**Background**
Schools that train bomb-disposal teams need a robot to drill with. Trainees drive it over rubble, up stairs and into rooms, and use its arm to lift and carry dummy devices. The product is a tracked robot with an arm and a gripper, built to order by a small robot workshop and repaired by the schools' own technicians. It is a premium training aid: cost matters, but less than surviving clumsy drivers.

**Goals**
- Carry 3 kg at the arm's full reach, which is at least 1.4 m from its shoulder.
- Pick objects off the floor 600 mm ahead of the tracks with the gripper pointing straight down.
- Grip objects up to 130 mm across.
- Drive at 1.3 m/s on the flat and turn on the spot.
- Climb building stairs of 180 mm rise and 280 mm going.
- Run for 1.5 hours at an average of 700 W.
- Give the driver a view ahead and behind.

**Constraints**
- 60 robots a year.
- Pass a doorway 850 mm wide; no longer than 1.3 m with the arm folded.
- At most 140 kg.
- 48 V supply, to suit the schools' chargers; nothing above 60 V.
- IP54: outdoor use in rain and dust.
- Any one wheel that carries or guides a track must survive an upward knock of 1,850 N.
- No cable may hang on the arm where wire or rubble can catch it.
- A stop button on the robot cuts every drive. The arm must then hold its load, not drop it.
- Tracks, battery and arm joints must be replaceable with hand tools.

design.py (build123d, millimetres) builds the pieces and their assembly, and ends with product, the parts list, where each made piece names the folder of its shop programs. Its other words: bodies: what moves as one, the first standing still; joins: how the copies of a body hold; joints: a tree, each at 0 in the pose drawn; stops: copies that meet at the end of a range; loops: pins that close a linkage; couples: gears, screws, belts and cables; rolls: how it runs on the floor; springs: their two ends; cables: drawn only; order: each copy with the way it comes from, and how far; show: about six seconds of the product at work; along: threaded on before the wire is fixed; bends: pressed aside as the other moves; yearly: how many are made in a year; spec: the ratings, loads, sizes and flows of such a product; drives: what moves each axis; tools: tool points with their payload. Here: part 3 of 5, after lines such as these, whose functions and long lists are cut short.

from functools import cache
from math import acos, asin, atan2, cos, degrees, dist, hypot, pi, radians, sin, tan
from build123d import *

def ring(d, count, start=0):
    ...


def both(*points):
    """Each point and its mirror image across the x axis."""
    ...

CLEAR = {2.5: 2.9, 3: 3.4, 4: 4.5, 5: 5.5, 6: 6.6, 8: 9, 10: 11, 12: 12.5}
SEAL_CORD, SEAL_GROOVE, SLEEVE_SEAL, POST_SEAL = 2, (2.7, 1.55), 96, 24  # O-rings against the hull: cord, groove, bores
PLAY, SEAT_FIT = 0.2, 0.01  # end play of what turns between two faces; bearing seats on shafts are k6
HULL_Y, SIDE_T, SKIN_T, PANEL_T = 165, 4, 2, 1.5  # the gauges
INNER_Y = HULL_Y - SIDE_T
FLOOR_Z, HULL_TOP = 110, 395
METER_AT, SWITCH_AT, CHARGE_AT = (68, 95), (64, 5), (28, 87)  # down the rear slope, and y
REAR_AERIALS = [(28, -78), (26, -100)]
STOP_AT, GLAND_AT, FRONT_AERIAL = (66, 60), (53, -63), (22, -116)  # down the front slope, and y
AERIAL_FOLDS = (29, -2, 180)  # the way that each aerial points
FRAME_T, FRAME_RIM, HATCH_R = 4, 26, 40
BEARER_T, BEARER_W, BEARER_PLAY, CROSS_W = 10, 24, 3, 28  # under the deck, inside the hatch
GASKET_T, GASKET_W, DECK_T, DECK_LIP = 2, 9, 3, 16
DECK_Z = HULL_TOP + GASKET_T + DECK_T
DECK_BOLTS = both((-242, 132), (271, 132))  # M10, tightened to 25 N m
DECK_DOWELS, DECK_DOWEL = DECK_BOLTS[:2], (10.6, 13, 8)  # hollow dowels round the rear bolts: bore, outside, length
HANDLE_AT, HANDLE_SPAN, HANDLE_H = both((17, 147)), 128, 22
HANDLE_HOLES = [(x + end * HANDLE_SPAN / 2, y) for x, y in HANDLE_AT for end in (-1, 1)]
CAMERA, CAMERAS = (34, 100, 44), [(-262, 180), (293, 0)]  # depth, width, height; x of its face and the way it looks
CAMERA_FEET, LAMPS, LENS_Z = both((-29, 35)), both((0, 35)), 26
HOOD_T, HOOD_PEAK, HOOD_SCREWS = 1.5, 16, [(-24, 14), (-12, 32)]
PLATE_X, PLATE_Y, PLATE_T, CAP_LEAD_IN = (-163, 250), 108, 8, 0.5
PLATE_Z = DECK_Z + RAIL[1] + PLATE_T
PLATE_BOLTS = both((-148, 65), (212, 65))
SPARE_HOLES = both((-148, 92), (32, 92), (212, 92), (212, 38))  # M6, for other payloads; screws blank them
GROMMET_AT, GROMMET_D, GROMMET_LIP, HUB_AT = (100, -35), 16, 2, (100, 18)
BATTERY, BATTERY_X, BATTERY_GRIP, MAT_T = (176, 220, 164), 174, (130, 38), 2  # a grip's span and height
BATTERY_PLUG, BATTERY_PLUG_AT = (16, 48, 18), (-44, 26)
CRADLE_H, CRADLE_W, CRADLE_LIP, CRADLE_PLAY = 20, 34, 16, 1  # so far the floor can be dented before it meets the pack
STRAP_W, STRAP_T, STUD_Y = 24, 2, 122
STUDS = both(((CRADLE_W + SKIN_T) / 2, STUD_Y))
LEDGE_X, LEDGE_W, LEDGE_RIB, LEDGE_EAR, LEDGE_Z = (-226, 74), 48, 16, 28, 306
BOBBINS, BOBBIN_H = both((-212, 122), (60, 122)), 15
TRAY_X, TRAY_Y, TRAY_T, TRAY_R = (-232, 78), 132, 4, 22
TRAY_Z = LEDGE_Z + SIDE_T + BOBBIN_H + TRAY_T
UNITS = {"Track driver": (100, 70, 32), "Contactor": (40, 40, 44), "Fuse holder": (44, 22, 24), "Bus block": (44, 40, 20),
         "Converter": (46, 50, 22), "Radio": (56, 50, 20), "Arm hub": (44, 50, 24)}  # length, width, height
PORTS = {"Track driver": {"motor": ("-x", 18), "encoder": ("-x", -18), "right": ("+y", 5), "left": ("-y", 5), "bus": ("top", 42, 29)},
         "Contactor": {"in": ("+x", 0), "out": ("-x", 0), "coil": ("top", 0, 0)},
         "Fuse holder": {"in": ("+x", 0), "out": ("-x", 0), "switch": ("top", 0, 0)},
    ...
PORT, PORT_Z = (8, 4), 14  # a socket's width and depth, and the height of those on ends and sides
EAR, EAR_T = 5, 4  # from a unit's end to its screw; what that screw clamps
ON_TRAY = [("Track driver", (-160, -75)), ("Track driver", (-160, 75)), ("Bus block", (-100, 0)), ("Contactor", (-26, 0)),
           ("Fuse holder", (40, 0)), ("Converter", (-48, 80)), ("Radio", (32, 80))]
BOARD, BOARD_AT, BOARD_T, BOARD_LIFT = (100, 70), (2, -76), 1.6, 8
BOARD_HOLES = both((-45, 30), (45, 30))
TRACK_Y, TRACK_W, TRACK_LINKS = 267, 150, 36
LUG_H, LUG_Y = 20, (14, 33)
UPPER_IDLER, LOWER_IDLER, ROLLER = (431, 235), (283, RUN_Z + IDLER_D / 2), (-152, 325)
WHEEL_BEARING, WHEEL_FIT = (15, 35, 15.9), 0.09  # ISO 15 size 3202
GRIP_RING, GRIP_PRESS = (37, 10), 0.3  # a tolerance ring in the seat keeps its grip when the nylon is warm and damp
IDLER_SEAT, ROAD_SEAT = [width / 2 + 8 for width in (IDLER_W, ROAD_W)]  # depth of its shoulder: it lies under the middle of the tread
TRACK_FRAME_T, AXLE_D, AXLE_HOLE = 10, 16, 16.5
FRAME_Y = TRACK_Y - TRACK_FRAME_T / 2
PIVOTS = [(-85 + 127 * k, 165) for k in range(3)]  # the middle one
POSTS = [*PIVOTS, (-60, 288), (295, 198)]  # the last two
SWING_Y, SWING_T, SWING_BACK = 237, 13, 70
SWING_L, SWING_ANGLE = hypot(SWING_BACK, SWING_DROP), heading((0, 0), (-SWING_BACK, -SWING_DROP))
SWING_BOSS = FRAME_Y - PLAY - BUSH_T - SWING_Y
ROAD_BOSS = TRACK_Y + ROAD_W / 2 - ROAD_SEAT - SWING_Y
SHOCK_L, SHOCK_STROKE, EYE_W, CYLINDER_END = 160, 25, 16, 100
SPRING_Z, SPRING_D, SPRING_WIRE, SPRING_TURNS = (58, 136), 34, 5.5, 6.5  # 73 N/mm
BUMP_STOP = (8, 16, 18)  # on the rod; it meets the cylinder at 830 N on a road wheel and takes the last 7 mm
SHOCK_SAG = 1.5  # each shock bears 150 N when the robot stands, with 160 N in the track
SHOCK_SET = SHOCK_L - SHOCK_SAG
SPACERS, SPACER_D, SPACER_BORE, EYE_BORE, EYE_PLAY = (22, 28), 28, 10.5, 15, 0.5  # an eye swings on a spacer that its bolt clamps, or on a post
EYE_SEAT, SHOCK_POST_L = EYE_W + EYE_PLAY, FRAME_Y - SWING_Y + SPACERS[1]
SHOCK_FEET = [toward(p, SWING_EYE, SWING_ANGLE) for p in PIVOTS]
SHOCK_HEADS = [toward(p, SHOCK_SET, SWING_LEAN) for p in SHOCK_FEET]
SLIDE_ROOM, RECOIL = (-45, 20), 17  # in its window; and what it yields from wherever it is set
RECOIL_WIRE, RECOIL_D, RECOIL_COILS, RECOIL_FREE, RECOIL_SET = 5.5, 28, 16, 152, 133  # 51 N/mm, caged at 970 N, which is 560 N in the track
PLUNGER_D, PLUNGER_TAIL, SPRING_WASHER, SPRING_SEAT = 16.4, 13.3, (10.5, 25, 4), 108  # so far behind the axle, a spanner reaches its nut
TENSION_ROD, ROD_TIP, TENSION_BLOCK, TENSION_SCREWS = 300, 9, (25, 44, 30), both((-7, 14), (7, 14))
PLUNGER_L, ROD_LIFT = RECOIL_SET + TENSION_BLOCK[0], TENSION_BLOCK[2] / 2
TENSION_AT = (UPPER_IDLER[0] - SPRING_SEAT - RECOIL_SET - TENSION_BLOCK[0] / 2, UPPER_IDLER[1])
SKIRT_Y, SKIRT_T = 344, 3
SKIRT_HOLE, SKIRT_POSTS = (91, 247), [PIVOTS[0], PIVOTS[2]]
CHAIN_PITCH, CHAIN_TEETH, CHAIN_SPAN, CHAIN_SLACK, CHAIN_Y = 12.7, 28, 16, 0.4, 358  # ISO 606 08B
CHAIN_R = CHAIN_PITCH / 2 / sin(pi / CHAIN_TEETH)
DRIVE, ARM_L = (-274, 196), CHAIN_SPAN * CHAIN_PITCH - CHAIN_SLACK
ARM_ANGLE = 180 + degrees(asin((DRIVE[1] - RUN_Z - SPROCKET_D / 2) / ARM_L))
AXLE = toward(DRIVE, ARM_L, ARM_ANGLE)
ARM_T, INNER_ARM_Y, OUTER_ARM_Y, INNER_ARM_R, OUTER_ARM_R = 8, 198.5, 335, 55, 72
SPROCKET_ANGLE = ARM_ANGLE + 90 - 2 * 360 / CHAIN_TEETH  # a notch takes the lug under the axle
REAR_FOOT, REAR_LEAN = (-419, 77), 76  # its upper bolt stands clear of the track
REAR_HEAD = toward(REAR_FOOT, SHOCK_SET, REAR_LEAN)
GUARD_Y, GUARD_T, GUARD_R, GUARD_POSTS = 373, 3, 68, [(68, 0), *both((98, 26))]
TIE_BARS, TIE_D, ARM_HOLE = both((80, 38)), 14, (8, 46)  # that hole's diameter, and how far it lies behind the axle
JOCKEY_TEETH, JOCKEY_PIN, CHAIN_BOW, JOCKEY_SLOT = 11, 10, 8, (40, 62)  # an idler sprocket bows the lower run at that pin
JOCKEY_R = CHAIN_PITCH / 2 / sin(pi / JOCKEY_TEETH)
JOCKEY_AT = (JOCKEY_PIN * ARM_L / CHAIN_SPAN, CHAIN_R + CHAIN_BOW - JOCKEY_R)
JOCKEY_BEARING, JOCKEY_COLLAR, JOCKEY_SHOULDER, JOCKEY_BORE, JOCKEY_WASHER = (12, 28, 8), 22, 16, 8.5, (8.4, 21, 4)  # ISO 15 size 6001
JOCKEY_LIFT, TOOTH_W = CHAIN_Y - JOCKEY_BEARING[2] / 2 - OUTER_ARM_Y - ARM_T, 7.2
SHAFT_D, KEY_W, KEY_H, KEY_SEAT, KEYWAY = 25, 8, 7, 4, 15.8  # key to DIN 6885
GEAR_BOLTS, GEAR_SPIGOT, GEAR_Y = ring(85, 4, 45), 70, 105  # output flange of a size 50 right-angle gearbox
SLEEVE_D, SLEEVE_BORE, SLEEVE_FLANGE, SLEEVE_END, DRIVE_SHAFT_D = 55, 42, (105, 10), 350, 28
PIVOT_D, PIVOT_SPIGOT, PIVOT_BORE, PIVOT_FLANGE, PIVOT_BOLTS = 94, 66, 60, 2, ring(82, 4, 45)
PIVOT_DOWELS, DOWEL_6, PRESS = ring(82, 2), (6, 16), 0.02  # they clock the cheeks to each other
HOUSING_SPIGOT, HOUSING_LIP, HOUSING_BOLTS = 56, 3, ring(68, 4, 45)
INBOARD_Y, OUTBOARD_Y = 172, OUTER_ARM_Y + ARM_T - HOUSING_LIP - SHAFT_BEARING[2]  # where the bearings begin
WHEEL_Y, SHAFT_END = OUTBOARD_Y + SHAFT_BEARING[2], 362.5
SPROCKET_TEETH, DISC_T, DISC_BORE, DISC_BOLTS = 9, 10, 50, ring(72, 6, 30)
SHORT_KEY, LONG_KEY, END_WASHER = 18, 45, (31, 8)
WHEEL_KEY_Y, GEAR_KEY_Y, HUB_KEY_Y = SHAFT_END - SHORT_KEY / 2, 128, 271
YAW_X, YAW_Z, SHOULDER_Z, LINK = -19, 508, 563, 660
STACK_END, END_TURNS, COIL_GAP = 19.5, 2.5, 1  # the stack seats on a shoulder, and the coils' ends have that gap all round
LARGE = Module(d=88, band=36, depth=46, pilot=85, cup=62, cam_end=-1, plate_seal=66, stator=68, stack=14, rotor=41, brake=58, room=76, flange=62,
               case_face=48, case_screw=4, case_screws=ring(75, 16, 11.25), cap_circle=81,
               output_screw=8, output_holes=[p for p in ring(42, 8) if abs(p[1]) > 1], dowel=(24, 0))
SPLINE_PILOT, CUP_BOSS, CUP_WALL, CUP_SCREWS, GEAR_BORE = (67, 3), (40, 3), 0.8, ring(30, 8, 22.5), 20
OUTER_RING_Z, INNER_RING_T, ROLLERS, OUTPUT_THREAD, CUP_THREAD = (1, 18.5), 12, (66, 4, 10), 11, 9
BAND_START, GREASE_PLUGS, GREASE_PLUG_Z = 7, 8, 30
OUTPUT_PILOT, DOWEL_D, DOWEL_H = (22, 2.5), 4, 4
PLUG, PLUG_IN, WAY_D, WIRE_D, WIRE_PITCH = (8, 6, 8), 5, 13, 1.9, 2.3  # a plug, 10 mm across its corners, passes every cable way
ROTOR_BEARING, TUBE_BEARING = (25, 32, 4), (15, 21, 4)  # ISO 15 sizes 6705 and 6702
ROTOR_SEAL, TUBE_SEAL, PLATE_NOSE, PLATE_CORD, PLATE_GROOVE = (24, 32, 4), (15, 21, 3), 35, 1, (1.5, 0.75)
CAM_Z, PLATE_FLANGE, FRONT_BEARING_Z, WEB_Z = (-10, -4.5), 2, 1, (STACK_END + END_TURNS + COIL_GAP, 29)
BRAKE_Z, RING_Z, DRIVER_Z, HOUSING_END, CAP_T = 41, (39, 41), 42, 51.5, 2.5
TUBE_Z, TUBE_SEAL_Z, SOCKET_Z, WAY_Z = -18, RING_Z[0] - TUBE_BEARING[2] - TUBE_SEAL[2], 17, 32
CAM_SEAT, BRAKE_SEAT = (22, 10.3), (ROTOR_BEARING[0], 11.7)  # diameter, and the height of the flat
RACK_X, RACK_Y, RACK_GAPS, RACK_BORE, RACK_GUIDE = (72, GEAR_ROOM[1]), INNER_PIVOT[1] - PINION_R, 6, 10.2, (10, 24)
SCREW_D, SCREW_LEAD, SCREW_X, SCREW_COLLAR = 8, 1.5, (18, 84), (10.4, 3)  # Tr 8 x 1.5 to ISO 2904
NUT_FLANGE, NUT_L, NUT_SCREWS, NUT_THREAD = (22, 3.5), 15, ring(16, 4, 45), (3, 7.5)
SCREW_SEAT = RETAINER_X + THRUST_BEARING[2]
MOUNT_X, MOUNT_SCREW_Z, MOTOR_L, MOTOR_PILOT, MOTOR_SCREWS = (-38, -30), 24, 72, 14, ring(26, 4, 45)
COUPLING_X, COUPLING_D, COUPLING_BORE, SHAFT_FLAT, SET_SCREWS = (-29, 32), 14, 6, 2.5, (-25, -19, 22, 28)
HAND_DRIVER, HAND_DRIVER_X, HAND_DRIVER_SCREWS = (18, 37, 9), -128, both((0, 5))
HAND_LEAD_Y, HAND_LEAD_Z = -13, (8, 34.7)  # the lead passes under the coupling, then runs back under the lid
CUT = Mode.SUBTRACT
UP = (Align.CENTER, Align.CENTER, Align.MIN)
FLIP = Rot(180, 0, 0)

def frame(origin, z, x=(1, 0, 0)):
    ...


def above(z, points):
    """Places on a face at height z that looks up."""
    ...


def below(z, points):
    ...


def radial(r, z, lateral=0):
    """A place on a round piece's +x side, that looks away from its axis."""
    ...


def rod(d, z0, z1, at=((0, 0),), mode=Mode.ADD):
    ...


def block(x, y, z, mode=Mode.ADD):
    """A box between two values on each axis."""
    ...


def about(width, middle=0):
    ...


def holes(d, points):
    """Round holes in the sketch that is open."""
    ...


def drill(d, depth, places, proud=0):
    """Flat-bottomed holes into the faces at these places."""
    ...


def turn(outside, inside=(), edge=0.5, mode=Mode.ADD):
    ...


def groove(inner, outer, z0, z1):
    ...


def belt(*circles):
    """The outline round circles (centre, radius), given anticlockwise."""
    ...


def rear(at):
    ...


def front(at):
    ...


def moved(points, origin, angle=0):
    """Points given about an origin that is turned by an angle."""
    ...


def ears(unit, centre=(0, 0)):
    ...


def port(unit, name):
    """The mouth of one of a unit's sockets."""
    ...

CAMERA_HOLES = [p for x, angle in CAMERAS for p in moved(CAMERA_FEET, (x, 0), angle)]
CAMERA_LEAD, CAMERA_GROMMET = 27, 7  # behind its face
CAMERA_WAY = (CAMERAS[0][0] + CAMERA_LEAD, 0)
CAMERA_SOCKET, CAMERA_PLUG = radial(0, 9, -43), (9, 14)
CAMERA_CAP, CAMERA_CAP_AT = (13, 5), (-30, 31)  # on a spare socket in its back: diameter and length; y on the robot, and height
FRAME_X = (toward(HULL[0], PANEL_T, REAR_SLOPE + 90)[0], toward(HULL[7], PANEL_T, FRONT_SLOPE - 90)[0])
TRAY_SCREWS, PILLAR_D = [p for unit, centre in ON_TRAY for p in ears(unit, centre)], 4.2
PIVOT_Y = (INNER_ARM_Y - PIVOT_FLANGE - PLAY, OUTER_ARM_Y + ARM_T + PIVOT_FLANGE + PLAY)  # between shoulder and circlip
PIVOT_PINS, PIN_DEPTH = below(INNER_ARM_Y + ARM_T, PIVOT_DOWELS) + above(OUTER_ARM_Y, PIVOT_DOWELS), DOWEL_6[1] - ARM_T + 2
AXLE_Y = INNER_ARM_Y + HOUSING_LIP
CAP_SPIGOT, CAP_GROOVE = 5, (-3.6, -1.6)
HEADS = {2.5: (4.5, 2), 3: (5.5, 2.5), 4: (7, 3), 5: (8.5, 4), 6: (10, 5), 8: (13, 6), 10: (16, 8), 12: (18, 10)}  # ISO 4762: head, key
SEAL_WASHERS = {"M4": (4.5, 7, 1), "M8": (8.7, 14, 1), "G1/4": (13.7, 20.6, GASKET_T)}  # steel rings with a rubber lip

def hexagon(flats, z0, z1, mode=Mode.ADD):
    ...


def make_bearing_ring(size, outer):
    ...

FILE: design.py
@cache
def make_chain_wheel():
    with BuildPart() as wheel:
        with BuildSketch(Plane.XY.offset(CHAIN_Y - TOOTH_W / 2)):
            Circle(CHAIN_R + 2.8)
            with PolarLocations(CHAIN_R, CHAIN_TEETH):
                add(belt(((0, 0), 4.3), ((4, 0), 5.4)), mode=CUT)
        extrude(amount=TOOTH_W)
        turn([(31, WHEEL_Y, WHEEL_Y + 1), (41, WHEEL_Y + 1, SHAFT_END + 0.5)], edge=0)
        rod(SHAFT_D + 0.02, WHEEL_Y, SHAFT_END + 1, mode=CUT)
        block((0, KEYWAY), about(KEY_W), (WHEEL_Y, SHAFT_END + 1), CUT)
    return wheel.part


@cache
def make_jockey_sprocket():
    """With its bearing's outer ring; a gap between two teeth lies along x."""
    _, seat, width = JOCKEY_BEARING
    with BuildPart() as wheel:
        with BuildSketch(Plane.XY.offset((width - TOOTH_W) / 2)):
            Circle(JOCKEY_R + 2.2)
            with PolarLocations(JOCKEY_R, JOCKEY_TEETH):
                add(belt(((0, 0), 4.3), ((4, 0), 6.4)), mode=CUT)
            holes(seat, [(0, 0)])
        extrude(amount=TOOTH_W)
        add(make_bearing_ring(JOCKEY_BEARING, True))
    return wheel.part


def shock_eye(z):
    with Locations(Pos(0, 0, z) * Rot(0, 90, 0)):
        Cylinder(EYE_BORE / 2 + 4, EYE_W)
        Cylinder(EYE_BORE / 2, 2 * EYE_W, mode=CUT)


@cache
def make_shock_body():
    with BuildPart() as body:
        with Locations((0, 0, 6)):
            Cone(6, 11, 34, align=UP)
        turn([(20, 40, CYLINDER_END), (22, 40, SPRING_Z[0]), (SPRING_D, SPRING_Z[0] - 6, SPRING_Z[0])], [(16, 86 - SHOCK_STROKE, 96), (8.1, 96, CYLINDER_END)], 0)
        shock_eye(0)
    return body.part


@cache
def make_shock_rod():
    with BuildPart() as piston:
        turn([(15.8, 86, 96), (8, 96, SPRING_Z[1]), (SPRING_D, SPRING_Z[1], SPRING_Z[1] + 4), (15, SPRING_Z[1], SHOCK_L - 5)], edge=0)
        shock_eye(SHOCK_L)
    return piston.part


@cache
def make_shock_spring():
    length = SPRING_Z[1] - SPRING_Z[0] - SHOCK_SAG
    path = Helix(length / SPRING_TURNS, length, (SPRING_D - SPRING_WIRE) / 2)
    with BuildPart() as spring:
        with BuildSketch(Plane(path @ 0, z_dir=path % 0)):
            Circle(SPRING_WIRE / 2)
        sweep(path=path, is_frenet=True)
        block(about(40), about(40), (0, length), Mode.INTERSECT)
    return spring.part


MOTOR_END = 250


@cache
def make_gearmotor_case():
    span = about(92, GEAR_Y)
    with BuildPart() as case:
        with BuildSketch(Plane.XY.offset(span[0])):
            RectangleRounded(120, 120, 22)
        extrude(amount=92)
        rod(102, span[1], INNER_Y)
        for x, length, width, corner in ((60, 16, 84, 8), (76, 124, 80, 14), (200, MOTOR_END - 200, 74, 18)):
            with BuildSketch(Plane.YZ.offset(x)):
                with Locations((0, GEAR_Y)):
                    RectangleRounded(width, width, corner)
            extrude(amount=length)
        turn([(40.2, span[0], INNER_Y), (101, *about(26, GEAR_Y))], edge=0, mode=CUT)
        drill(8, 16, above(INNER_Y, GEAR_BOLTS))
    return case.part


@cache
def make_gearmotor_output():
    span = (GEAR_Y - 44, INNER_Y - 1)
    with BuildPart() as output:
        turn([(40, *span), (100, *about(25.6, GEAR_Y))], [(SHAFT_D + 0.02, *span)], 0)
        block((0, KEYWAY), about(KEY_W), span, CUT)
    return output.part


@cache
def make_battery():
    with BuildPart() as battery:
        Box(*BATTERY, align=UP)
        fillet(battery.edges().filter_by(Axis.X), 5)
        with BuildSketch(Plane.YZ):
            with Locations((0, BATTERY[2])):
                RectangleRounded(BATTERY_GRIP[0], 2 * BATTERY_GRIP[1], 14)
                RectangleRounded(BATTERY_GRIP[0] - 16, 2 * BATTERY_GRIP[1] - 12, 8, mode=CUT)
        extrude(amount=12, both=True)
    return battery.part


@cache
def make_battery_plug():
    with BuildPart() as plug:
        Box(*BATTERY_PLUG, align=UP)
        chamfer(plug.edges().filter_by(Axis.Z).group_by(Axis.Y)[0], 3)  # keyed
    return plug.part

@cache
def make_unit(name):
    """A boxed electric unit on a base with two ears; what makes heat has fins."""
    length, width, height = UNITS[name]
    with BuildPart() as unit:
        with BuildSketch():
            RectangleRounded(length, width, width / 2 - 1 if name == "Contactor" else 2)
        extrude(amount=height)
        with BuildSketch():
            SlotCenterToCenter(length + 2 * EAR, 10)
            holes(CLEAR[4], ears(name))
        extrude(amount=EAR_T)
        if name in ("Track driver", "Converter", "Arm hub"):
            with Locations((0, 0, height)), GridLocations(1, 6, 1, int(width / 6) - 3 - (width > 60)):
                Box(length + 1, 3, 12, mode=CUT)
        for socket in PORTS[name]:
            with BuildSketch(Plane(port(name, socket))) as mouth:
                Rectangle(PORT[0], PORT[0])
                chamfer(mouth.vertices().group_by(Axis.Y)[-1], 1.5)  # keyed
            extrude(amount=-PORT[1], mode=CUT)
    return unit.part


@cache
def make_camera():
    """It looks along x from its face at x = 0."""
    depth, width, height = CAMERA
    with BuildPart() as camera:
        block((-depth, 0), about(width), (0, height))
        fillet(camera.edges().filter_by(Axis.X), 3)
        drill(20, 6, [radial(0, LENS_Z, y) for _, y in LAMPS])
        drill(12, 3, [radial(0, LENS_Z)])
        drill(4, 9, below(0, CAMERA_FEET))
        drill(CAMERA_GROMMET + 4, 0.8 * GROMMET_LIP, below(0, [(-CAMERA_LEAD, 0)]))
        drill(3, 7, hood_places(0))
    return camera.part


def hood_places(grown):
    return [frame((x, side * (CAMERA[1] / 2 + grown), z), (0, side, 0)) for side in (-1, 1) for x, z in HOOD_SCREWS]


@cache
def make_lamp():
    with BuildPart() as lamp:
        turn([(20, -6, 2)], edge=1.5)
    return lamp.part


@cache
def make_handle():
    half = HANDLE_SPAN / 2
    with BuildPart() as handle:
        with BuildLine(Plane.XZ) as path:
            FilletPolyline((-half, 0), (-half, HANDLE_H - 4), (half, HANDLE_H - 4), (half, 0), radius=8)
        with BuildSketch():
            with Locations((-half, 0)):
                Circle(4)
        sweep(path=path.line)
        drill(4, 9, below(0, ring(HANDLE_SPAN, 2)))
    return handle.part


@cache
def make_grommet(hole, bore, length):
    """Its wall is squeezed by a seventh in the hole."""
    with BuildPart() as grommet:
        turn([(hole + (hole - bore) / 6, -length, 0), (hole + 3, 0, GROMMET_LIP)], [(bore, -length, GROMMET_LIP)], 0)
    return grommet.part


@cache
def make_gland():
    with BuildPart() as gland:
        turn([(12, -8, 5.5), (16.7, 5.5, 22)], edge=0)
        chamfer(gland.edges().group_by(Axis.Z)[-1], 2.3)
        hexagon(15, 0, 3.5)
        rod(6, -8, 22, mode=CUT)
    return gland.part


@cache
def make_stop_button():
    with BuildPart() as button:
        turn([(22, -14, 0), (21, -36, 0), (29, 0, 10), (18, 10, 28), (40, 28, 40)], edge=0)
        fillet(button.edges().group_by(Axis.Z)[-1], 7)
    return button.part


@cache
def make_clip_in(cut, height):
    """A panel part with a bezel, and a barb on each long side."""
    with BuildPart() as part:
        block(about(cut[0] - 0.3), about(cut[1] - 0.3), (-20, 0))
        block(about(cut[0] + 4), about(cut[1] + 4), (0, 2))
        block(about(cut[0] - 4), about(cut[1] - 5), (2, height))
        with BuildSketch(Plane.XZ):
            Polygon((-cut[0] / 2 - 0.5, -PANEL_T), (-cut[0] / 2 + 0.2, -8), (cut[0] / 2 - 0.2, -8), (cut[0] / 2 + 0.5, -PANEL_T), align=None)
        extrude(amount=4, both=True)
    return part.part


@cache
def make_charge_socket():
    with BuildPart() as socket:
        turn([(12, -14, 0), (16, 0, 3), (13, 3, 11)], edge=0.5)
    return socket.part


AERIAL_H = 32


@cache
def make_aerial_socket():
    with BuildPart() as socket:
        turn([(8, -9, 0), (11, 0, 2), (6, 2, 9)], edge=0)
    return socket.part


@cache
def make_aerial_base():
    with BuildPart() as base:
        turn([(11, 2, AERIAL_H + 4)], [(6, 2, 11)], 0.8)
        block(about(12), about(4), (AERIAL_H - 12, AERIAL_H + 4), CUT)
        drill(4, 12, [frame((0, 6, AERIAL_H), (0, 1, 0))])
    return base.part


@cache
def make_aerial_whip():
    with BuildPart() as whip:
        with BuildSketch(Plane.XZ):
            add(belt(((0, 0), 5), ((0, 13), 3.5)))
        extrude(amount=2, both=True)
        Cylinder(2.01, 10, rotation=(90, 0, 0))
        turn([(9, 12, 135)], edge=1.5)
    return whip.part


def case_screw(m):
    """Length of the screws that hold a gear to its housing, and the depth at which their heads bear."""
    return (50, 5.5) if m is LARGE else (16, 4)


def case_thread(m):
    return sum(case_screw(m)) - m.case_face + 1.5


def case_holes(m):
    drill(CLEAR[m.case_screw], m.band, below(0, m.case_screws))
    drill(HEADS[m.case_screw][0] + 0.5, case_screw(m)[1], below(0, m.case_screws))


@cache
def make_output_outer_ring():
    race, start, end = ROLLERS
    with BuildPart() as outer:
        turn([(LARGE.pilot - 0.04, *OUTER_RING_Z)],
             [(LARGE.flange + 0.3, *OUTER_RING_Z), (race + 0.2, start - 0.1, end + 0.1), (race, INNER_RING_T, OUTER_RING_Z[1])], 0.3)
        case_holes(LARGE)
    return outer.part


@cache
def make_output_inner_ring():
    """It is the output flange; its rollers are drawn as one rib."""
    with BuildPart() as inner:
        turn([(LARGE.flange, 0, INNER_RING_T), ROLLERS], [(GEAR_BORE, 0, INNER_RING_T)], 0.3)
        rod(DOWEL_D, -DOWEL_H, 0, [LARGE.dowel])
        drill(LARGE.output_screw, OUTPUT_THREAD, below(0, LARGE.output_holes))
        drill(6, CUP_THREAD, above(INNER_RING_T, CUP_SCREWS))
    return inner.part


@cache
def make_circular_spline():
    start = LARGE.band - SPLINE_PILOT[1]
    with BuildPart() as spline:
        turn([(SPLINE_PILOT[0] - 0.04, start, LARGE.band), (LARGE.pilot - 0.04, LARGE.band, LARGE.depth)], [(LARGE.cup + 0.2, start, LARGE.depth)], 0.3)
        drill(CLEAR[LARGE.case_screw], LARGE.depth, below(0, LARGE.case_screws))
    return spline.part


CUP_FLOOR = INNER_RING_T + CUP_BOSS[1]


@cache
def make_flexspline():
    end = LARGE.depth - 0.5
    with BuildPart() as cup:
        turn([(CUP_BOSS[0], INNER_RING_T, CUP_FLOOR), (LARGE.cup, CUP_FLOOR - CUP_WALL, end)],
             [(GEAR_BORE + 0.05, INNER_RING_T, end), (LARGE.cup - 2 * CUP_WALL, CUP_FLOOR, end)], 0)
        drill(CLEAR[6], CUP_BOSS[1], above(CUP_FLOOR, CUP_SCREWS))
    return cup.part


@cache
def make_reducer_case(m):
    with BuildPart() as case:
        turn([(m.d - 1, 1, m.band), (m.pilot - 0.04, m.band, m.depth)],
             [(m.flange + 0.3, 1, m.depth / 2 + 0.2), (m.flange + 4.2, *about(4.2, m.depth / 4)), (m.cup + 0.2, 1, m.depth)], 0)
        chamfer(case.edges().filter_by(GeomType.CIRCLE).group_by(SortBy.RADIUS)[-1], 0.8)
        groove(m.d - 1.8, m.d, *about(1, BAND_START))
        case_holes(m)
        rod(DOWEL_D, m.band, m.band + DOWEL_H, m.case_dowels)
    return case.part


@cache
def make_reducer_output(m):
    with BuildPart() as output:
        turn([(OUTPUT_PILOT[0], -OUTPUT_PILOT[1], 0), (m.flange, 0, m.depth / 2), (m.flange + 4, *about(4, m.depth / 4)), (m.cup, 0, m.depth - 1)],
             [(WAY_D, -3, m.depth), (TUBE_BEARING[0] + 0.04, m.depth + TUBE_Z, m.depth), (m.cup - 2 * CUP_WALL, m.depth + CAM_Z[0] - 1, m.depth)], 0)
        rod(DOWEL_D, -DOWEL_H, 0, [m.dowel])
        drill(m.output_screw, OUTPUT_THREAD, below(0, m.output_holes))
    return output.part


def flatted_bore(seat, z0, z1):
    d, flat = seat
    with BuildSketch(Plane.XY.offset(z0)) as bore:
        Circle(d / 2 + 0.02)
        with Locations((flat + 5.02, 0)):
            Rectangle(10, d, mode=CUT)
    extrude(bore.sketch, z1 - z0, mode=CUT)


@cache
def make_wave_generator(m):
    """The large one is dished round the bearing plate's nose."""
    with BuildPart() as cam:
        rod(m.cup - 2 * CUP_WALL - 0.2, CAM_Z[0], m.cam_end)
        rod(PLATE_NOSE + 1, CAM_Z[1], 0, mode=CUT)
        groove(m.cup - 12, m.cup - 7, m.cam_end - 1.5, m.cam_end)
        flatted_bore(CAM_SEAT, *CAM_Z)
    return cam.part


@cache
def make_stator(m):
    start, end = m.stack_z
    with BuildPart() as stator:
        turn([(m.stator, start, end)], [(m.rotor + 1, start, end)], 0)
        for z in ((start - END_TURNS, start), (end, end + END_TURNS)):
            turn([(m.stator - 4 * COIL_GAP, *z)], [(m.rotor + 2 * COIL_GAP, *z)], 0)
            with Locations((0, 0, z[0])), PolarLocations(m.stator / 4, 12, 15):  # between the twelve coils
                Box(m.stator / 2, 1.5, END_TURNS, align=UP, mode=CUT)
    return stator.part


LINING_Z = (WEB_Z[1] + 1.5, WEB_Z[1] + 3.5)


@cache
def make_brake(m):
    """The rotor's encoder ring turns in its back."""
    with BuildPart() as brake:
        turn([(m.brake, WEB_Z[1], BRAKE_Z)], [(30, WEB_Z[1], BRAKE_Z), (m.brake - 10.6, LINING_Z[0] - 0.2, LINING_Z[1] + 0.2), (33, RING_Z[0] - 0.5, BRAKE_Z)], 0)
        drill(CLEAR[2.5], BRAKE_Z - WEB_Z[1], above(BRAKE_Z, m.brake_screws))
    return brake.part


@cache
def make_brake_disc(m):
    with BuildPart() as disc:
        turn([(29, WEB_Z[1], RING_Z[0] - 1), (m.brake - 11, *LINING_Z)], edge=0)
        flatted_bore(BRAKE_SEAT, WEB_Z[1], BRAKE_Z)
    return disc.part


def plug_outline(play=0):
    with BuildSketch() as outline:
        Rectangle(PLUG[0] + play, PLUG[1] + play)
        chamfer(outline.vertices().group_by(Axis.Y)[0], 0.8)  # keyed
    return outline.sketch


def plug_socket(mouth):
    """A plug's hollow behind this place, with a window for its latch."""
    extrude(mouth * plug_outline(0.1), -PLUG_IN, mode=CUT)
    with Locations(mouth * Pos(0, PLUG[1] / 2, -2.5)):
        Box(3.4, 6, 2.2, align=(Align.CENTER, Align.MIN, Align.CENTER), mode=CUT)


@cache
def make_bus_plug():
    with BuildPart() as plug:
        extrude(Pos(0, 0, -PLUG_IN) * plug_outline(), PLUG[2])
        with BuildSketch(Plane.YZ):
            Polygon((PLUG[1] / 2, -3.5), (PLUG[1] / 2 + 0.5, -1.5), (PLUG[1] / 2, -1.5), align=None)
        extrude(amount=1.5, both=True)
    return plug.part


# Both sockets stand on top of the driver, right under the cap: one looks at the hollow shaft, the other at the barrel's cable way.
DRIVER_TOP, SOCKET_H, SHAFT_SOCKET_ANGLE = DRIVER_Z + BOARD_T, 7.5, 240
SHAFT_SOCKET = Rot(0, 0, SHAFT_SOCKET_ANGLE) * frame((12, 0, DRIVER_TOP + SOCKET_H / 2), (-1, 0, 0), (0, -1, 0))
WALL_SOCKET = frame((16, 0, DRIVER_TOP + SOCKET_H / 2), (1, 0, 0), (0, 1, 0))
HAND_SOCKET = Pos(0, HAND_LEAD_Y, HAND_DRIVER[2]) * Rot(0, 0, 90)


@cache
def make_joint_driver(m):
    with BuildPart() as driver:
        turn([(m.brake + 8, DRIVER_Z, DRIVER_TOP)], [(WAY_D + 1, DRIVER_Z, DRIVER_TOP)], 0)
        block((m.brake / 2, m.brake), about(WAY_D), (DRIVER_Z, DRIVER_TOP), CUT)  # lead and plug come up through this notch
        rod(4.6, BRAKE_Z, DRIVER_Z, m.brake_screws)
        rod(CLEAR[2.5], BRAKE_Z, DRIVER_TOP, m.brake_screws, CUT)
        for mouth in (SHAFT_SOCKET, WALL_SOCKET):
            with Locations(mouth * Pos(0, 0, -4)):
                Box(PLUG[0] + 2, SOCKET_H, 8)
            plug_socket(mouth)
        with Locations((0, 0, DRIVER_TOP)):
            for r in (12, 19):  # the bridge's six transistors
                with PolarLocations(r, 3, 88, 96):
                    Box(5, 4, 1.2, align=UP)
    return driver.part


@cache
def make_hand_motor():
    with BuildPart() as motor:
        turn([(32, -MOTOR_L, 0), (MOTOR_PILOT - 0.03, 0, 2)], [(6.1, -14, 2), (10.2, -14, -9.8)], 0)
        groove(31, 32, -28, -27)
        drill(3, 6, above(0, MOTOR_SCREWS))
    return motor.part


@cache
def make_hand_motor_shaft():
    with BuildPart() as shaft:
        turn([(COUPLING_BORE - 0.02, -10, 22), (10, -13.8, -10)], edge=0)
        block((SHAFT_FLAT, 4), about(6), (10, 22), CUT)
    return shaft.part


@cache
def make_lead_screw():
    """Its end has a collar, a bearing seat, a thread for the nut behind that, and a flat."""
    with BuildPart() as screw:
        turn([(COUPLING_BORE - 0.02, *SCREW_X), (SCREW_D, COUPLING_X[1] + 0.5, SCREW_X[1]), (SCREW_COLLAR[0], SCREW_SEAT, SCREW_SEAT + SCREW_COLLAR[1])], edge=0.3)
        block((SHAFT_FLAT, 4), about(6), (SCREW_X[0], COUPLING_X[1]), CUT)
    return screw.part


@cache
def make_lead_nut():
    with BuildPart() as nut:
        turn([(NUT_FLANGE[0], -NUT_FLANGE[1], 0), (RACK_BORE - 0.05, 0, NUT_L - NUT_FLANGE[1])], [(SCREW_D + 0.1, -NUT_FLANGE[1], NUT_L)], 0)
        drill(CLEAR[3], NUT_FLANGE[1], above(0, NUT_SCREWS))
    return nut.part


@cache
def make_hand_driver():
    with BuildPart() as driver:
        Box(*HAND_DRIVER, align=UP)
        drill(CLEAR[2.5], HAND_DRIVER[2], below(0, HAND_DRIVER_SCREWS))
        plug_socket(HAND_SOCKET)
    return driver.part


# ================================================================ where each copy stands, on which body, and how it gets there
PLACES, BODIES, JOINS, JOINTS, COUPLES, LOOPS, STOPS, SPRINGS, BENDS, DRIVES, CABLES = {}, {"hull": []}, [], [], [], [], [], [], [], [], []
SIDES = {"right": -1, "left": 1}
ACROSS, DOWNWARD, UPWARD, HATCH = (0, 1, 0), (0, 0, -1), (0, 0, 1), (30, 0, 300)


def spot(at, point=(0, 0, 0)):
    return tuple(round(v, 3) for v in (at * Pos(*point)).position)


def way_of(at, way=UPWARD):
    return tuple(round(v, 5) for v in (at * Pos(*way)).position - at.position)


def copy_of(piece, at, body):
    PLACES.setdefault(piece, []).append(at)
    BODIES.setdefault(body, []).append(name := f"{piece}-{len(PLACES[piece])}")
    return name


def join(how, host, *copies):
    JOINS.extend([name, host, how] for name in copies)


def hinge(name, on, at, axis=ACROSS, moves=None, **more):
    JOINTS.append({"name": name, "type": "hinge", "on": on, "moves": moves or name, "at": at, "axis": axis, **more})


def slide(name, on, at, axis, **more):
    JOINTS.append({"name": name, "type": "slide", "on": on, "moves": name, "at": at, "axis": axis, **more})


class Bench:
    """A run of assembly steps. Pieces come along the z of their place, unless another way is given."""

    def __init__(self, body="hull"):
        self.body, self.steps = body, []

    def step(self, names, way, travel=200, **more):
        how = {"path": way} if isinstance(way, list) else {"in_place": way} if isinstance(way, str) else {"from": way, "travel": travel}
        self.steps.append({"put": names, **how, **more})
        return names

    def put(self, piece, place, way=None, body=None, travel=200, **more):
        return self.step([copy_of(piece, place, body or self.body)], way or way_of(place), travel, **more)[0]

    def each(self, piece, places, way=None, body=None, travel=200):
        return self.step([copy_of(piece, at, body or self.body) for at in places], way or way_of(places[0]), travel)

    def within(self, piece, at, back=40):
        """What goes on from inside the hull comes through the hatch."""
        clear = Vector(spot(at, (0, 0, back)))
        return self.put(piece, at, [way_of(at, (0, 0, back)), tuple(Vector(HATCH) - clear), (0, 0, 300)])

    def unit(self, way, *parts, travel=200):
        """The parts (piece, place, body) of one bought unit."""
        return self.step([copy_of(*part) for part in parts], way, travel)

    def bearing(self, size, at, way, inner, outer):
        return self.unit(way, (f"Bearing {size} inner ring", at, inner), (f"Bearing {size} outer ring", at, outer))

    def take(self, name, bench, way, travel=300):
        self.steps.append({"group": name, "steps": bench.steps})
        self.step([f"@{name}"], way, travel)


def out(side, point, y, angle=0):
    """A place in the side view, so far out, whose z looks outward and whose x lies at that angle."""
    return frame((point[0], side * y, point[1]), (0, side, 0), (cos(radians(angle)), 0, sin(radians(angle))))


def inward(side, point, y, angle=0):
    return out(side, point, y, angle) * FLIP


def upright(side, y, t, point=(0, 0), angle=0):
    """The place of a plate that is drawn in the side view and begins so far out."""
    return out(-1, point, y if side < 0 else -y - t, angle)


SHOP, SEAL_Y = Bench(), HULL_Y + SEAL_GROOVE[1] - SEAL_CORD / 2
CRADLES = [Pos(BATTERY_X, 0, FLOOR_Z + SKIN_T) * Rot(0, 0, angle) * Pos(-BATTERY[0] / 2 - CRADLE_PLAY - SKIN_T, 0) for angle in (0, 180)]
PACK = Pos(BATTERY_X, 0, FLOOR_Z + CRADLE_H + 2 * SKIN_T + MAT_T)
PACK_PLUG = PACK * Pos(*BATTERY_PLUG_AT, BATTERY[2])


def weld_hull():
    first = SHOP.put("Hull side", upright(1, INNER_Y, SIDE_T))
    skin = [SHOP.put(piece, Location(), (0, -1, 0), travel=400) for piece in ("Hull floor", "Rear panel", "Front panel")]
    cradles = []
    for k, at in enumerate(CRADLES):
        rib = Bench()
        cradles.append(rib.put("Battery cradle", at))
        join("press", cradles[-1], *rib.each("Cradle stud", [at * p for p in above(CRADLE_H, STUDS)], DOWNWARD))
        SHOP.take(f"cradle {k + 1}", rib, (0, -1, 0), 400)
    top = Bench()
    deck_frame = top.put("Deck frame", Pos(0, 0, HULL_TOP - FRAME_T))
    join("weld", deck_frame, *top.each("Weld nut M10", below(HULL_TOP - FRAME_T, DECK_BOLTS)))
    SHOP.take("deck frame", top, UPWARD)
    join("weld", first, SHOP.put("Weld nut M10", inward(1, REAR_HEAD, INNER_Y), travel=400))
    left = SHOP.put("Ledge", Pos(0, INNER_Y - LEDGE_W, LEDGE_Z), (0, -1, 0), travel=400)
    side = Bench()
    second = side.put("Hull side", upright(-1, INNER_Y, SIDE_T))
    right = side.put("Ledge", Pos(0, LEDGE_W - INNER_Y, LEDGE_Z + SIDE_T) * FLIP, ACROSS)
    join("weld", second, side.put("Weld nut M10", inward(-1, REAR_HEAD, INNER_Y)))
    SHOP.take("right wall", side, (0, -1, 0))
    for wall, ledge in ((first, left), (second, right)):
        join("weld", wall, *skin, *cradles, deck_frame, ledge)  # MIG, continuous; dressed flush round the deck frame
    join("weld", skin[0], *skin[1:], *cradles)
    join("weld", deck_frame, *skin[1:])


def fit_wheel(bench, piece, at, seat, body, carrier):
    """A wheel with its tolerance ring, bearing and circlip, and the washer and nut that keep it on its axle."""
    wheel, way, face = Bench(body), way_of(at), WHEEL_BEARING[2] - seat
    rim = wheel.put(piece, at)
    join("snap", rim, wheel.put("Tolerance ring", at * Pos(0, 0, (WHEEL_BEARING[2] - GRIP_RING[1] - PLAY) / 2 - seat)))
    join("press", rim, wheel.bearing(3202, at * Pos(0, 0, -seat), way, carrier, body)[1])
    join("snap", rim, wheel.put("Wheel circlip", at * Pos(0, 0, face)))
    bench.take(body, wheel, way)
    bench.put("Axle washer", at * Pos(0, 0, face), body=carrier)
    bench.put("Lock nut M12", at * Pos(0, 0, face + 2.5), body=carrier)
    hinge(body, carrier, spot(at))
    return body, rim


def fit_shock(bench, name, side, y, head, foot, arm, pivot, way, spacers):
    """A coil-over shock with the spacers (piece, place, body) in its eyes; its stroke sets the range of the arm that it carries."""
    at = frame((head[0], side * y, head[1]), (foot[0] - head[0], 0, foot[1] - head[1]), ACROSS)
    body, piston, shock = f"{name} shock", f"{name} piston", Bench()
    cylinder, stem, spring, buffer = shock.unit(ACROSS, ("Shock body", at, body), ("Shock rod", at * Pos(0, 0, -SHOCK_SAG), piston), ("Shock spring", at * Pos(0, 0, SPRING_Z[0]), body),
                                                ("Shock bump stop", at * Pos(0, 0, SPRING_Z[1] - SHOCK_SAG - BUMP_STOP[2]), piston))
    for piece, face, carrier in spacers:
        shock.put(piece, face, way_of(face, DOWNWARD), carrier)
    bench.take(body, shock, way, 400)
    a, b = dist(pivot, head), dist(pivot, foot)
    droop, rest, bump = (degrees(acos((a * a + b * b - c * c) / (2 * a * b))) for c in (SHOCK_L, SHOCK_SET, SHOCK_L - SHOCK_STROKE))
    swing = [round(rest - end, 2) for end in (droop, bump)]
    hinge(arm, "hull", (pivot[0], side * TRACK_Y, pivot[1]), range=swing)
    hinge(body, "hull", spot(at), range=[-10, 10])
    slide(piston, body, spot(at, (0, 0, 90)), way_of(at, DOWNWARD), range=[-SHOCK_SAG, SHOCK_STROKE - SHOCK_SAG])
    LOOPS.append({"between": [piston, arm], "at": spot(at, (0, 0, SHOCK_SET)), "axis": ACROSS})
    STOPS.extend({"joint": arm, "at": end, "between": [cylinder, stem]} for end in swing)  # at bump, only once the rubber is squeezed 7 mm
    BENDS.append([buffer, cylinder])
    SPRINGS.append({"copy": spring, "from": [body, spot(at, (0, 0, SPRING_Z[0]))], "to": [piston, spot(at, (0, 0, SPRING_Z[1] - SHOCK_SAG))]})


def washed(bench, piece, face, body, way=None):
    """An M10 bolt or nut on its washer."""
    bench.put("Washer M10", face, way, body, 100)
    bench.put(piece, face * Pos(0, 0, 2), way, body, 100)


def fit_drive(name, side):
    """Gearmotor, shaft and fixed sleeve; the drive arm with its sprocket; the chain between them."""
    drive, arm, sprocket = f"{name} drive", f"{name} drive arm", f"{name} sprocket"
    outward, inboard = (0, side, 0), (0, -side, 0)
    fixed, pivot, axle = out(side, DRIVE, 0), out(side, DRIVE, 0, ARM_ANGLE + 90), out(side, AXLE, 0, SPROCKET_ANGLE)
    motor = SHOP.unit([(0, -side * 95, 0), (100, 0, 0), (0, 0, 320)], ("Gearmotor case", fixed, "hull"), ("Gearmotor output", pivot, drive))
    unit = Bench()
    sleeve = unit.put("Fixed sleeve", fixed)
    shaft = unit.put("Drive shaft", pivot, body=drive, travel=300)
    for y, way in ((INBOARD_Y, inboard), (OUTBOARD_Y, outward)):
        inner, outer = unit.bearing(6005, fixed * Pos(0, 0, y), way, drive, "hull")
        join("press", shaft, inner)
    join("snap", shaft, unit.put("Shaft circlip", pivot * Pos(0, 0, INBOARD_Y - 1.2), inboard, drive))
    join("press", sleeve, unit.put("Lip seal", fixed * Pos(0, 0, INNER_Y + 1), inboard))
    unit.put("Long key", pivot * Pos(0, 0, GEAR_KEY_Y), way_of(pivot, (1, 0, 0)), drive)
    unit.put("Sleeve O-ring", inward(side, DRIVE, SEAL_Y))
    SHOP.take(f"{name} sleeve", unit, outward)
    for piece, lift in (("Seal washer M8", 0), ("Hex bolt M8x25", SEAL_WASHERS["M8"][2])):
        SHOP.each(piece, [fixed * at for at in above(HULL_Y + SLEEVE_FLANGE[1] + lift, GEAR_BOLTS)], travel=250)

    def cheek(piece, y, housing):
        bench = Bench(arm)
        bench.put(piece, upright(side, y, ARM_T, DRIVE, ARM_ANGLE))
        seat = bench.put("Bearing housing", housing)
        bench.each("Button screw M6x16", [housing * at for at in below(0, HOUSING_BOLTS)])
        join("press", seat, bench.bearing(6005, housing * Pos(0, 0, HOUSING_LIP), way_of(housing), sprocket, arm)[1])
        return bench

    swing, tube_at = cheek("Inner arm plate", INNER_ARM_Y, out(side, AXLE, INNER_ARM_Y, ARM_ANGLE)), out(side, DRIVE, 0, ARM_ANGLE)
    pinned = Bench(arm)
    tube = pinned.put("Pivot tube", tube_at)
    for at in PIVOT_PINS:
        join("press", tube, pinned.put("Dowel 6x16", tube_at * at * Pos(0, 0, ARM_T - DOWEL_6[1])))
    swing.take(f"{name} pivot tube", pinned, outward)
    swing.each("Tie bar", [tube_at * at for at in above(INNER_ARM_Y + ARM_T, TIE_BARS)])
    swing.each("Cap screw M6x20", [tube_at * at for at in below(INNER_ARM_Y, PIVOT_BOLTS + TIE_BARS)])
    swing.put("Sprocket shaft", axle, body=sprocket)
    swing.put("Long key", axle * Pos(0, 0, HUB_KEY_Y), way_of(axle, (1, 0, 0)), sprocket)
    wheel = Bench(sprocket)
    wheel.put("Sprocket hub", axle)
    wheel.put("Sprocket guide", axle * Pos(0, 0, TRACK_Y))
    for face in (axle * Pos(0, 0, TRACK_Y + LUG_Y[0]), axle * Pos(0, 0, TRACK_Y - LUG_Y[0]) * FLIP):
        disc = wheel.put("Sprocket disc", face)
        wheel.each("Cap screw M8x30", [face * at for at in above(DISC_T, DISC_BOLTS[::2])])
    swing.take(sprocket, wheel, outward)
    outer_cheek, jockey = cheek("Outer arm plate", OUTER_ARM_Y, inward(side, AXLE, OUTER_ARM_Y + ARM_T, ARM_ANGLE)), f"{name} jockey"
    foot = out(side, *moved([JOCKEY_AT], DRIVE, ARM_ANGLE), OUTER_ARM_Y + ARM_T, ARM_ANGLE + 90)
    outer_cheek.put("Jockey bush", foot)
    journal = foot * Pos(0, 0, JOCKEY_LIFT)
    idler, _ = outer_cheek.unit(outward, ("Jockey sprocket", journal, jockey), ("Jockey inner ring", journal, arm))
    for washer, t, piece, face in (("Jockey washer", JOCKEY_WASHER[2], "Hex bolt M8x45", journal * Pos(0, 0, JOCKEY_BEARING[2])),
                                   ("Washer M8", 1.6, "Lock nut M8", foot * Pos(0, 0, -ARM_T) * FLIP)):
        outer_cheek.put(washer, face)
        outer_cheek.put(piece, face * Pos(0, 0, t))
    hinge(jockey, arm, spot(foot, (0, 0, CHAIN_Y - OUTER_ARM_Y - ARM_T)))
    swing.take(f"{name} outer cheek", outer_cheek, outward)
    swing.each("Cap screw M6x20", [tube_at * at for at in above(OUTER_ARM_Y + ARM_T, PIVOT_BOLTS + TIE_BARS)])
    for face in (inward(side, DRIVE, INNER_ARM_Y), out(side, DRIVE, OUTER_ARM_Y + ARM_T)):
        join("press", tube, swing.put("Pivot bush", face))
    swing.put("End washer", inward(side, AXLE, AXLE_Y), body=sprocket)
    swing.put("Sunk screw M8x25", inward(side, AXLE, AXLE_Y - END_WASHER[1]), body=sprocket)
    SHOP.take(arm, swing, outward)
    join("snap", sleeve, SHOP.put("Sleeve circlip", fixed * Pos(0, 0, PIVOT_Y[1])))
    head, foot = out(side, REAR_HEAD, HULL_Y), inward(side, REAR_FOOT, INNER_ARM_Y)
    fit_shock(SHOP, f"{name} rear", side, HULL_Y + SPACERS[0] - EYE_SEAT / 2, REAR_HEAD, REAR_FOOT, arm, DRIVE,
              DOWNWARD, [("Short shock spacer", head, "hull"), ("Long shock spacer", foot, arm)])
    for bolt, face, length, body in zip(("Hex bolt M10x45", "Hex bolt M10x55"), (head, foot), SPACERS, ("hull", arm)):
        washed(SHOP, bolt, face * Pos(0, 0, length), body)
    washed(SHOP, "Lock nut M10", out(side, REAR_FOOT, INNER_ARM_Y + ARM_T), arm, [(0, side * 17.5, 0), (0, 0, -200)])
    wheels = []
    for at, body in ((pivot, drive), (axle, sprocket)):
        SHOP.put("Short key", at * Pos(0, 0, WHEEL_KEY_Y), [way_of(at, (4.3, 0, 0)), (0, side * 60, 0)], body)
        wheels.append(SHOP.put("Chain wheel", at, body=body))
        SHOP.put("End washer", at * Pos(0, 0, SHAFT_END + 0.5), body=body)
        SHOP.put("Sunk screw M8x25", at * Pos(0, 0, SHAFT_END + 0.5 + END_WASHER[1]), body=body)
    chain = SHOP.put("Chain", out(-1, DRIVE, -side * CHAIN_Y, ARM_ANGLE), "wound", arm)
    hinge(drive, "hull", spot(fixed, (0, 0, GEAR_Y)))
    hinge(sprocket, arm, spot(axle, (0, 0, TRACK_Y)))
    COUPLES.extend({"follows": joint, "drive": drive, "between": [wheel, wheels[0]], "belt": chain} for joint, wheel in ((sprocket, wheels[1]), (jockey, idler)))
    DRIVES.append({"joint": drive, "by": motor, "rated": 45, "peak": 110, "speed": 900, "brake": True})  # 2.5 N m x 20 x 0.9; the peak is at 50 A
    return disc


def fit_tensioner(bench, name, side, rider):
    """A rod from the slide runs through a block on the frame. Its two nuts cage the spring against that block; run along it, they set the slide."""
    face, tension, rearward = FRAME_Y + TRACK_FRAME_T, Bench(rider), (-1, 0, 0)
    at, boss = out(side, TENSION_AT, face), out(side, UPPER_IDLER, face, 180)
    seat = boss * radial(SPRING_SEAT, ROD_LIFT)
    tension.put("Push sleeve", boss)
    tension.put("Tension rod", boss * radial(ROD_TIP + TENSION_ROD, ROD_LIFT))
    tension.put("Nut M10", seat * Pos(0, 0, -SPRING_WASHER[2]) * FLIP, rearward)
    tension.put("Spring seat washer", seat * FLIP, rearward)
    plunger, spring = tension.put("Plunger", seat), tension.put("Recoil spring", seat, body="hull")
    guide = tension.put("Tension block", at, rearward, "hull")
    washer = tension.put("Washer M10", seat * Pos(0, 0, PLUNGER_L))
    tension.put("Lock nut M10", seat * Pos(0, 0, PLUNGER_L + 2))
    bench.take(f"{name} tensioner", tension, way_of(at))
    bench.each("Cap screw M6x40", [at * p for p in above(TENSION_BLOCK[2], TENSION_SCREWS)])
    slide(rider, "hull", spot(out(side, UPPER_IDLER, TRACK_Y)), (1, 0, 0), range=[-RECOIL, 0])
    STOPS.extend({"joint": rider, "at": end, "between": [stop, guide]} for end, stop in ((-RECOIL, plunger), (0, washer)))
    SPRINGS.append({"copy": spring, "from": ["hull", spot(seat, (0, 0, RECOIL_SET))], "to": [rider, spot(seat)]})

def fit_running_gear(name, side):
    """One side's frame with its idlers, swing arms and shocks, built on the bench and bolted to the hull as one."""
    bench, inboard, wheels, face, rider = Bench(), (0, -side, 0), [], FRAME_Y + TRACK_FRAME_T, f"{name} idler slide"
    bench.put("Track frame", upright(side, FRAME_Y, TRACK_FRAME_T))
    bench.each("Shock post", [inward(side, p, FRAME_Y) for p in SHOCK_HEADS])
    for piece, lift in (("Axle washer", 0), ("Hex bolt M12x30", 2.5)):
        bench.each(piece, [out(side, p, face + lift) for p in SHOCK_HEADS])
    runner = Bench(rider)
    slider = runner.put("Slide block", out(side, UPPER_IDLER, FRAME_Y))
    join("press", slider, runner.put("Wheel axle", out(side, UPPER_IDLER, TRACK_Y)))
    bench.take(rider, runner, (0, side, 0))
    axles = [(label, piece, out(side, centre, TRACK_Y), carrier) for label, piece, centre, carrier in
             (("upper idler", "Idler", UPPER_IDLER, rider), ("lower idler", "Idler", LOWER_IDLER, "hull"), ("roller", "Roller", ROLLER, "hull"))]
    for _, _, middle, _ in axles[1:]:
        bench.put("Wheel axle", middle)
        for at in (middle, middle * FLIP):
            bench.put("Axle sleeve", at * Pos(0, 0, TRACK_FRAME_T / 2))
    bench.put("Slide sleeve", inward(side, UPPER_IDLER, FRAME_Y), body=rider)
    fit_tensioner(bench, name, side, rider)
    for label, piece, middle, carrier in axles:
        for row, at in (("outer", middle), ("inner", middle * FLIP)):
            wheels.append(fit_wheel(bench, piece, at * Pos(0, 0, TRACK_W / 2), IDLER_SEAT, f"{name} {label} {row}", carrier))
    arms = [f"{name} swing arm {k + 1}" for k in range(len(PIVOTS))]
    for k, (pivot, body) in enumerate(zip(PIVOTS, arms)):
        swing, at = Bench(body), out(side, pivot, SWING_Y, SWING_ANGLE)
        arm = swing.put("Swing arm", at)
        join("press", arm, swing.put("Arm bush", at * FLIP), swing.put("Arm bush", at * Pos(0, 0, SWING_BOSS)), swing.put("Wheel pin", at * Pos(SWING_L, 0, 0), inboard))
        wheels.append(fit_wheel(swing, "Road wheel", at * Pos(SWING_L, 0, ROAD_BOSS + ROAD_SEAT), ROAD_SEAT, f"{name} road wheel {k + 1}", body))
        swing.put("Post", out(side, pivot, HULL_Y), inboard, "hull")
        bench.take(body, swing, inboard)
    bench.each("Post", [out(side, p, HULL_Y) for p in POSTS if p not in PIVOTS], inboard)
    bench.each("Standoff", [out(side, p, face) for p in SKIRT_POSTS])
    bench.each("Lock nut M12", [out(side, p, face) for p in POSTS if p not in SKIRT_POSTS])
    for k, (head, foot) in enumerate(zip(SHOCK_HEADS, SHOCK_FEET)):
        upper, lower = inward(side, head, FRAME_Y), inward(side, foot, SWING_Y)
        fit_shock(bench, f"{name} road {k + 1}", side, SWING_Y - SPACERS[1] + EYE_SEAT / 2, head, foot, arms[k], PIVOTS[k],
                  inboard, [("Long shock spacer", lower, arms[k])])
        washed(bench, "Hex bolt M10x45", lower * Pos(0, 0, SPACERS[1]), arms[k])
        washed(bench, "Lock nut M10", upper * Pos(0, 0, SHOCK_POST_L), "hull")
    bench.each("Post O-ring", [inward(side, p, SEAL_Y) for p in POSTS])
    SHOP.take(f"{name} running gear", bench, (0, side, 0))
    for post in POSTS:
        SHOP.within("Cap screw M12x25", inward(side, post, INNER_Y), 100)
    return wheels


def fit_track(name, side, disc, wheels):
    # With the slide set right back the endless track has 55 mm of slack: it is hooked over the sprocket, then eased over roller and idlers.
    track = SHOP.put("Track", out(-1, (0, 0), -side * TRACK_Y), "wound")
    COUPLES.extend({"follows": joint, "drive": f"{name} sprocket", "between": [rim, disc], "belt": track} for joint, rim in wheels)
    SHOP.put("Side plate", upright(side, SKIRT_Y, SKIRT_T), (0, side, 0))
    SHOP.each("Cap screw M10x20", [out(side, p, SKIRT_Y + SKIRT_T) for p in SKIRT_POSTS])
    arm, at = f"{name} drive arm", out(side, DRIVE, 0, ARM_ANGLE)
    SHOP.each("Guard pillar", [at * p for p in above(OUTER_ARM_Y + ARM_T, GUARD_POSTS)], body=arm)
    SHOP.put("Chain guard", at * Pos(0, 0, GUARD_Y), body=arm)
    SHOP.each("Button screw M6x12", [at * p for p in above(GUARD_Y + GUARD_T, GUARD_POSTS)], body=arm)


AERIAL_SOCKETS = [*map(rear, REAR_AERIALS), front(FRONT_AERIAL)]


def fit_electrics():
    for piece, at in (("Battery meter", METER_AT), ("Main switch", SWITCH_AT)):
        join("snap", "Rear panel-1", SHOP.put(piece, rear(at)))
    for piece, at, nut in (("Charge socket", rear(CHARGE_AT), "Thin nut M12"), ("Cable gland", front(GLAND_AT), "Thin nut M12"), ("Stop button", front(STOP_AT), "Stop button nut")):
        SHOP.put(piece, at)
        SHOP.within(nut, at * Pos(0, 0, -PANEL_T) * FLIP)
    for at in AERIAL_SOCKETS:
        SHOP.put("Aerial socket", at)
        SHOP.within("Thin nut M8", at * Pos(0, 0, -PANEL_T) * FLIP)
    tray = Bench()
    sheet = tray.put("Tray", Pos(0, 0, TRAY_Z - TRAY_T))
    join("press", sheet, *tray.each("Board pillar", above(TRAY_Z - TRAY_T, moved(BOARD_HOLES, BOARD_AT)), DOWNWARD))
    for unit, centre in ON_TRAY:
        tray.put(unit, Pos(*centre, TRAY_Z))
    tray.each("Cap screw M4x10", above(TRAY_Z + EAR_T, TRAY_SCREWS))
    tray.put("Control board", Pos(*BOARD_AT, TRAY_Z + BOARD_LIFT))
    tray.each("Button screw M3x6", above(TRAY_Z + BOARD_LIFT + BOARD_T, moved(BOARD_HOLES, BOARD_AT)))
    SHOP.each("Rubber mount", above(LEDGE_Z + SIDE_T, BOBBINS))
    SHOP.take("tray", tray, UPWARD)
    SHOP.each("Cap screw M4x10", above(TRAY_Z, BOBBINS))
    shelves = [at * Pos(STUDS[0][0], 0, CRADLE_H + SKIN_T) for at in CRADLES]
    for k, at in enumerate(shelves):
        join("glue", f"Battery cradle-{k + 1}", SHOP.put("Battery mat", at, travel=320))
    SHOP.unit(UPWARD, ("Battery", PACK, "hull"), ("Battery plug", PACK_PLUG, "hull"), travel=320)  # straight past the tray, by its grip
    for at, way in zip(shelves, (UPWARD, [(0, 0, 70), (-30, 0, 0), (0, 0, 250)])):
        SHOP.put("Battery strap", at * Rot(0, 0, 90), way, travel=320)
        SHOP.each("Lock nut M6", [at * p for p in above(STRAP_T, both((0, STUD_Y)))], travel=320)


def fit_cap(bench, name, m, at, body):
    size, cap = "Joint" if m is LARGE else "Wrist", Bench(body)
    cap.put(f"{size} cap", at)
    cap.put(f"{size} O-ring", at * Pos(0, 0, sum(CAP_GROOVE) / 2), way_of(at, DOWNWARD))
    bench.take(f"{name} cap", cap, way_of(at))
    bench.each("Sunk screw M2.5x8", [at * p for p in above(CAP_T, m.cap_screws)], body=body)


def fit_deck():
    join("press", "Deck frame-1", *SHOP.each("Deck dowel", above(DECK_Z - 0.5 - DECK_DOWEL[2], DECK_DOWELS)))
    gasket = SHOP.put("Deck gasket", Pos(sum(FRAME_X) / 2, 0, HULL_TOP))
    seats = SHOP.each("Seal washer G1/4", above(HULL_TOP, DECK_BOLTS))  # the deck is bolted down on these, which sets the gasket's squeeze
    join("glue", "Deck frame-1", gasket, *seats)
    deck = Bench()
    sheet = deck.put("Deck", Pos(0, 0, DECK_Z) * Rot(0, 0, 90))
    join("weld", sheet, deck.put("Deck bearer", Pos(0, 0, DECK_Z - DECK_T - BEARER_T), DOWNWARD))  # TIG, in stitches
    join("press", sheet, deck.put("Camera grommet", Pos(*CAMERA_WAY, DECK_Z)))
    deck.each("Handle", above(DECK_Z, HANDLE_AT))
    for x, angle in CAMERAS:
        at, camera = Pos(x, 0, DECK_Z) * Rot(0, 0, angle), Bench()
        plug = [] if angle else [("Camera plug", at * CAMERA_SOCKET, "hull")]
        cap = Pos(0, *CAMERA_CAP_AT) * at * radial(-CAMERA[0], 0) * FLIP
        camera.unit(UPWARD, ("Camera", at, "hull"), ("Camera cap", cap, "hull"), *[("Lamp", at * radial(0, LENS_Z, y), "hull") for _, y in LAMPS], *plug)
        camera.put("Camera hood", at * Rot(0, 0, -90))
        for pair in (hood_places(HOOD_T)[:2], hood_places(HOOD_T)[2:]):
            camera.each("Button screw M3x6", [at * p for p in pair])
        deck.take(f"camera {angle}", camera, UPWARD)
    for piece, lift in (("Seal washer M4", 0), ("Cap screw M4x10", SEAL_WASHERS["M4"][2])):
        deck.each(piece, below(DECK_Z - DECK_T - lift, HANDLE_HOLES + CAMERA_HOLES))
    SHOP.take("deck", deck, UPWARD)
    for at in above(DECK_Z, DECK_BOLTS):
        washed(SHOP, "Cap screw M10x25", at, "hull")
    SHOP.each("Deck rail", above(DECK_Z, [(0, y) for _, y in PLATE_BOLTS[:2]]))
    base = Bench()
    plate = base.put("Arm plate", Pos(0, 0, PLATE_Z - PLATE_T))
    fit_cap(base, "yaw", LARGE, Pos(YAW_X, 0, PLATE_Z - PLATE_T) * FLIP, "hull")
    base.each("Button screw M6x12", above(PLATE_Z, SPARE_HOLES))
    SHOP.take("arm plate", base, UPWARD)
    SHOP.each("Cap screw M8x30", above(PLATE_Z, PLATE_BOLTS))
    join("press", plate, SHOP.put("Grommet", Pos(*GROMMET_AT, PLATE_Z)))
    SHOP.put("Arm hub", Pos(*HUB_AT, PLATE_Z))
    SHOP.each("Cap screw M4x10", above(PLATE_Z + EAR_T, ears("Arm hub", HUB_AT)))
    for at, angle in zip(AERIAL_SOCKETS, AERIAL_FOLDS):
        whip = frame(spot(at, (0, 0, AERIAL_H)), (cos(radians(angle)), 0, sin(radians(angle))), (sin(radians(angle)), 0, -cos(radians(angle))))
        join("press", *SHOP.unit(way_of(at), ("Aerial base", at, "hull"), ("Aerial whip", whip, "hull")))


def wire(d, finish, *route):
    """A cable along corners (body, point), each rounded at a little over three diameters."""
    points, through = [Vector(p) for _, p in route], []
    ways = [(b - a).normalized() for a, b in zip(points, points[1:])]
    for (body, _), point, before, after in zip(route, points, [ways[0], *ways], [*ways, ways[-1]]):
        cut = 3.2 * d * tan(radians(before.get_angle(after)) / 2)
        ends = [(point - before * cut, before), (point + after * cut, after)] if cut > 1 else [(point, (before + after).normalized())]
        through += [[body, [round(v, 2) for v in p], [round(v, 4) for v in way]] for p, way in ends]
    CABLES.append({"d": d, "finish": finish, "through": through})


def bus(*route):
    """The arm's two 48 V wires and its CAN lead side by side, along corners (body, place, point); they lie apart along each place's y."""
    for k, colour in enumerate(("red", "black", "yellow")):
        wire(WIRE_D, f"{colour} plastic", *[(body, spot(at, (x, y + WIRE_PITCH * (k - 1), z))) for body, at, (x, y, z) in route])


LEADS = {name: Bench() for name in ("shoulder", "elbow", "wrist", "covers")}  # what goes on last, once the leads are threaded through the whole arm


def plug_in(bench, driver, mouth, body, up):
    join("snap", driver, bench.put("Bus plug", mouth, [way_of(mouth, (0, 0, PLUG_IN + 0.5)), tuple(60 * v for v in up)], body))
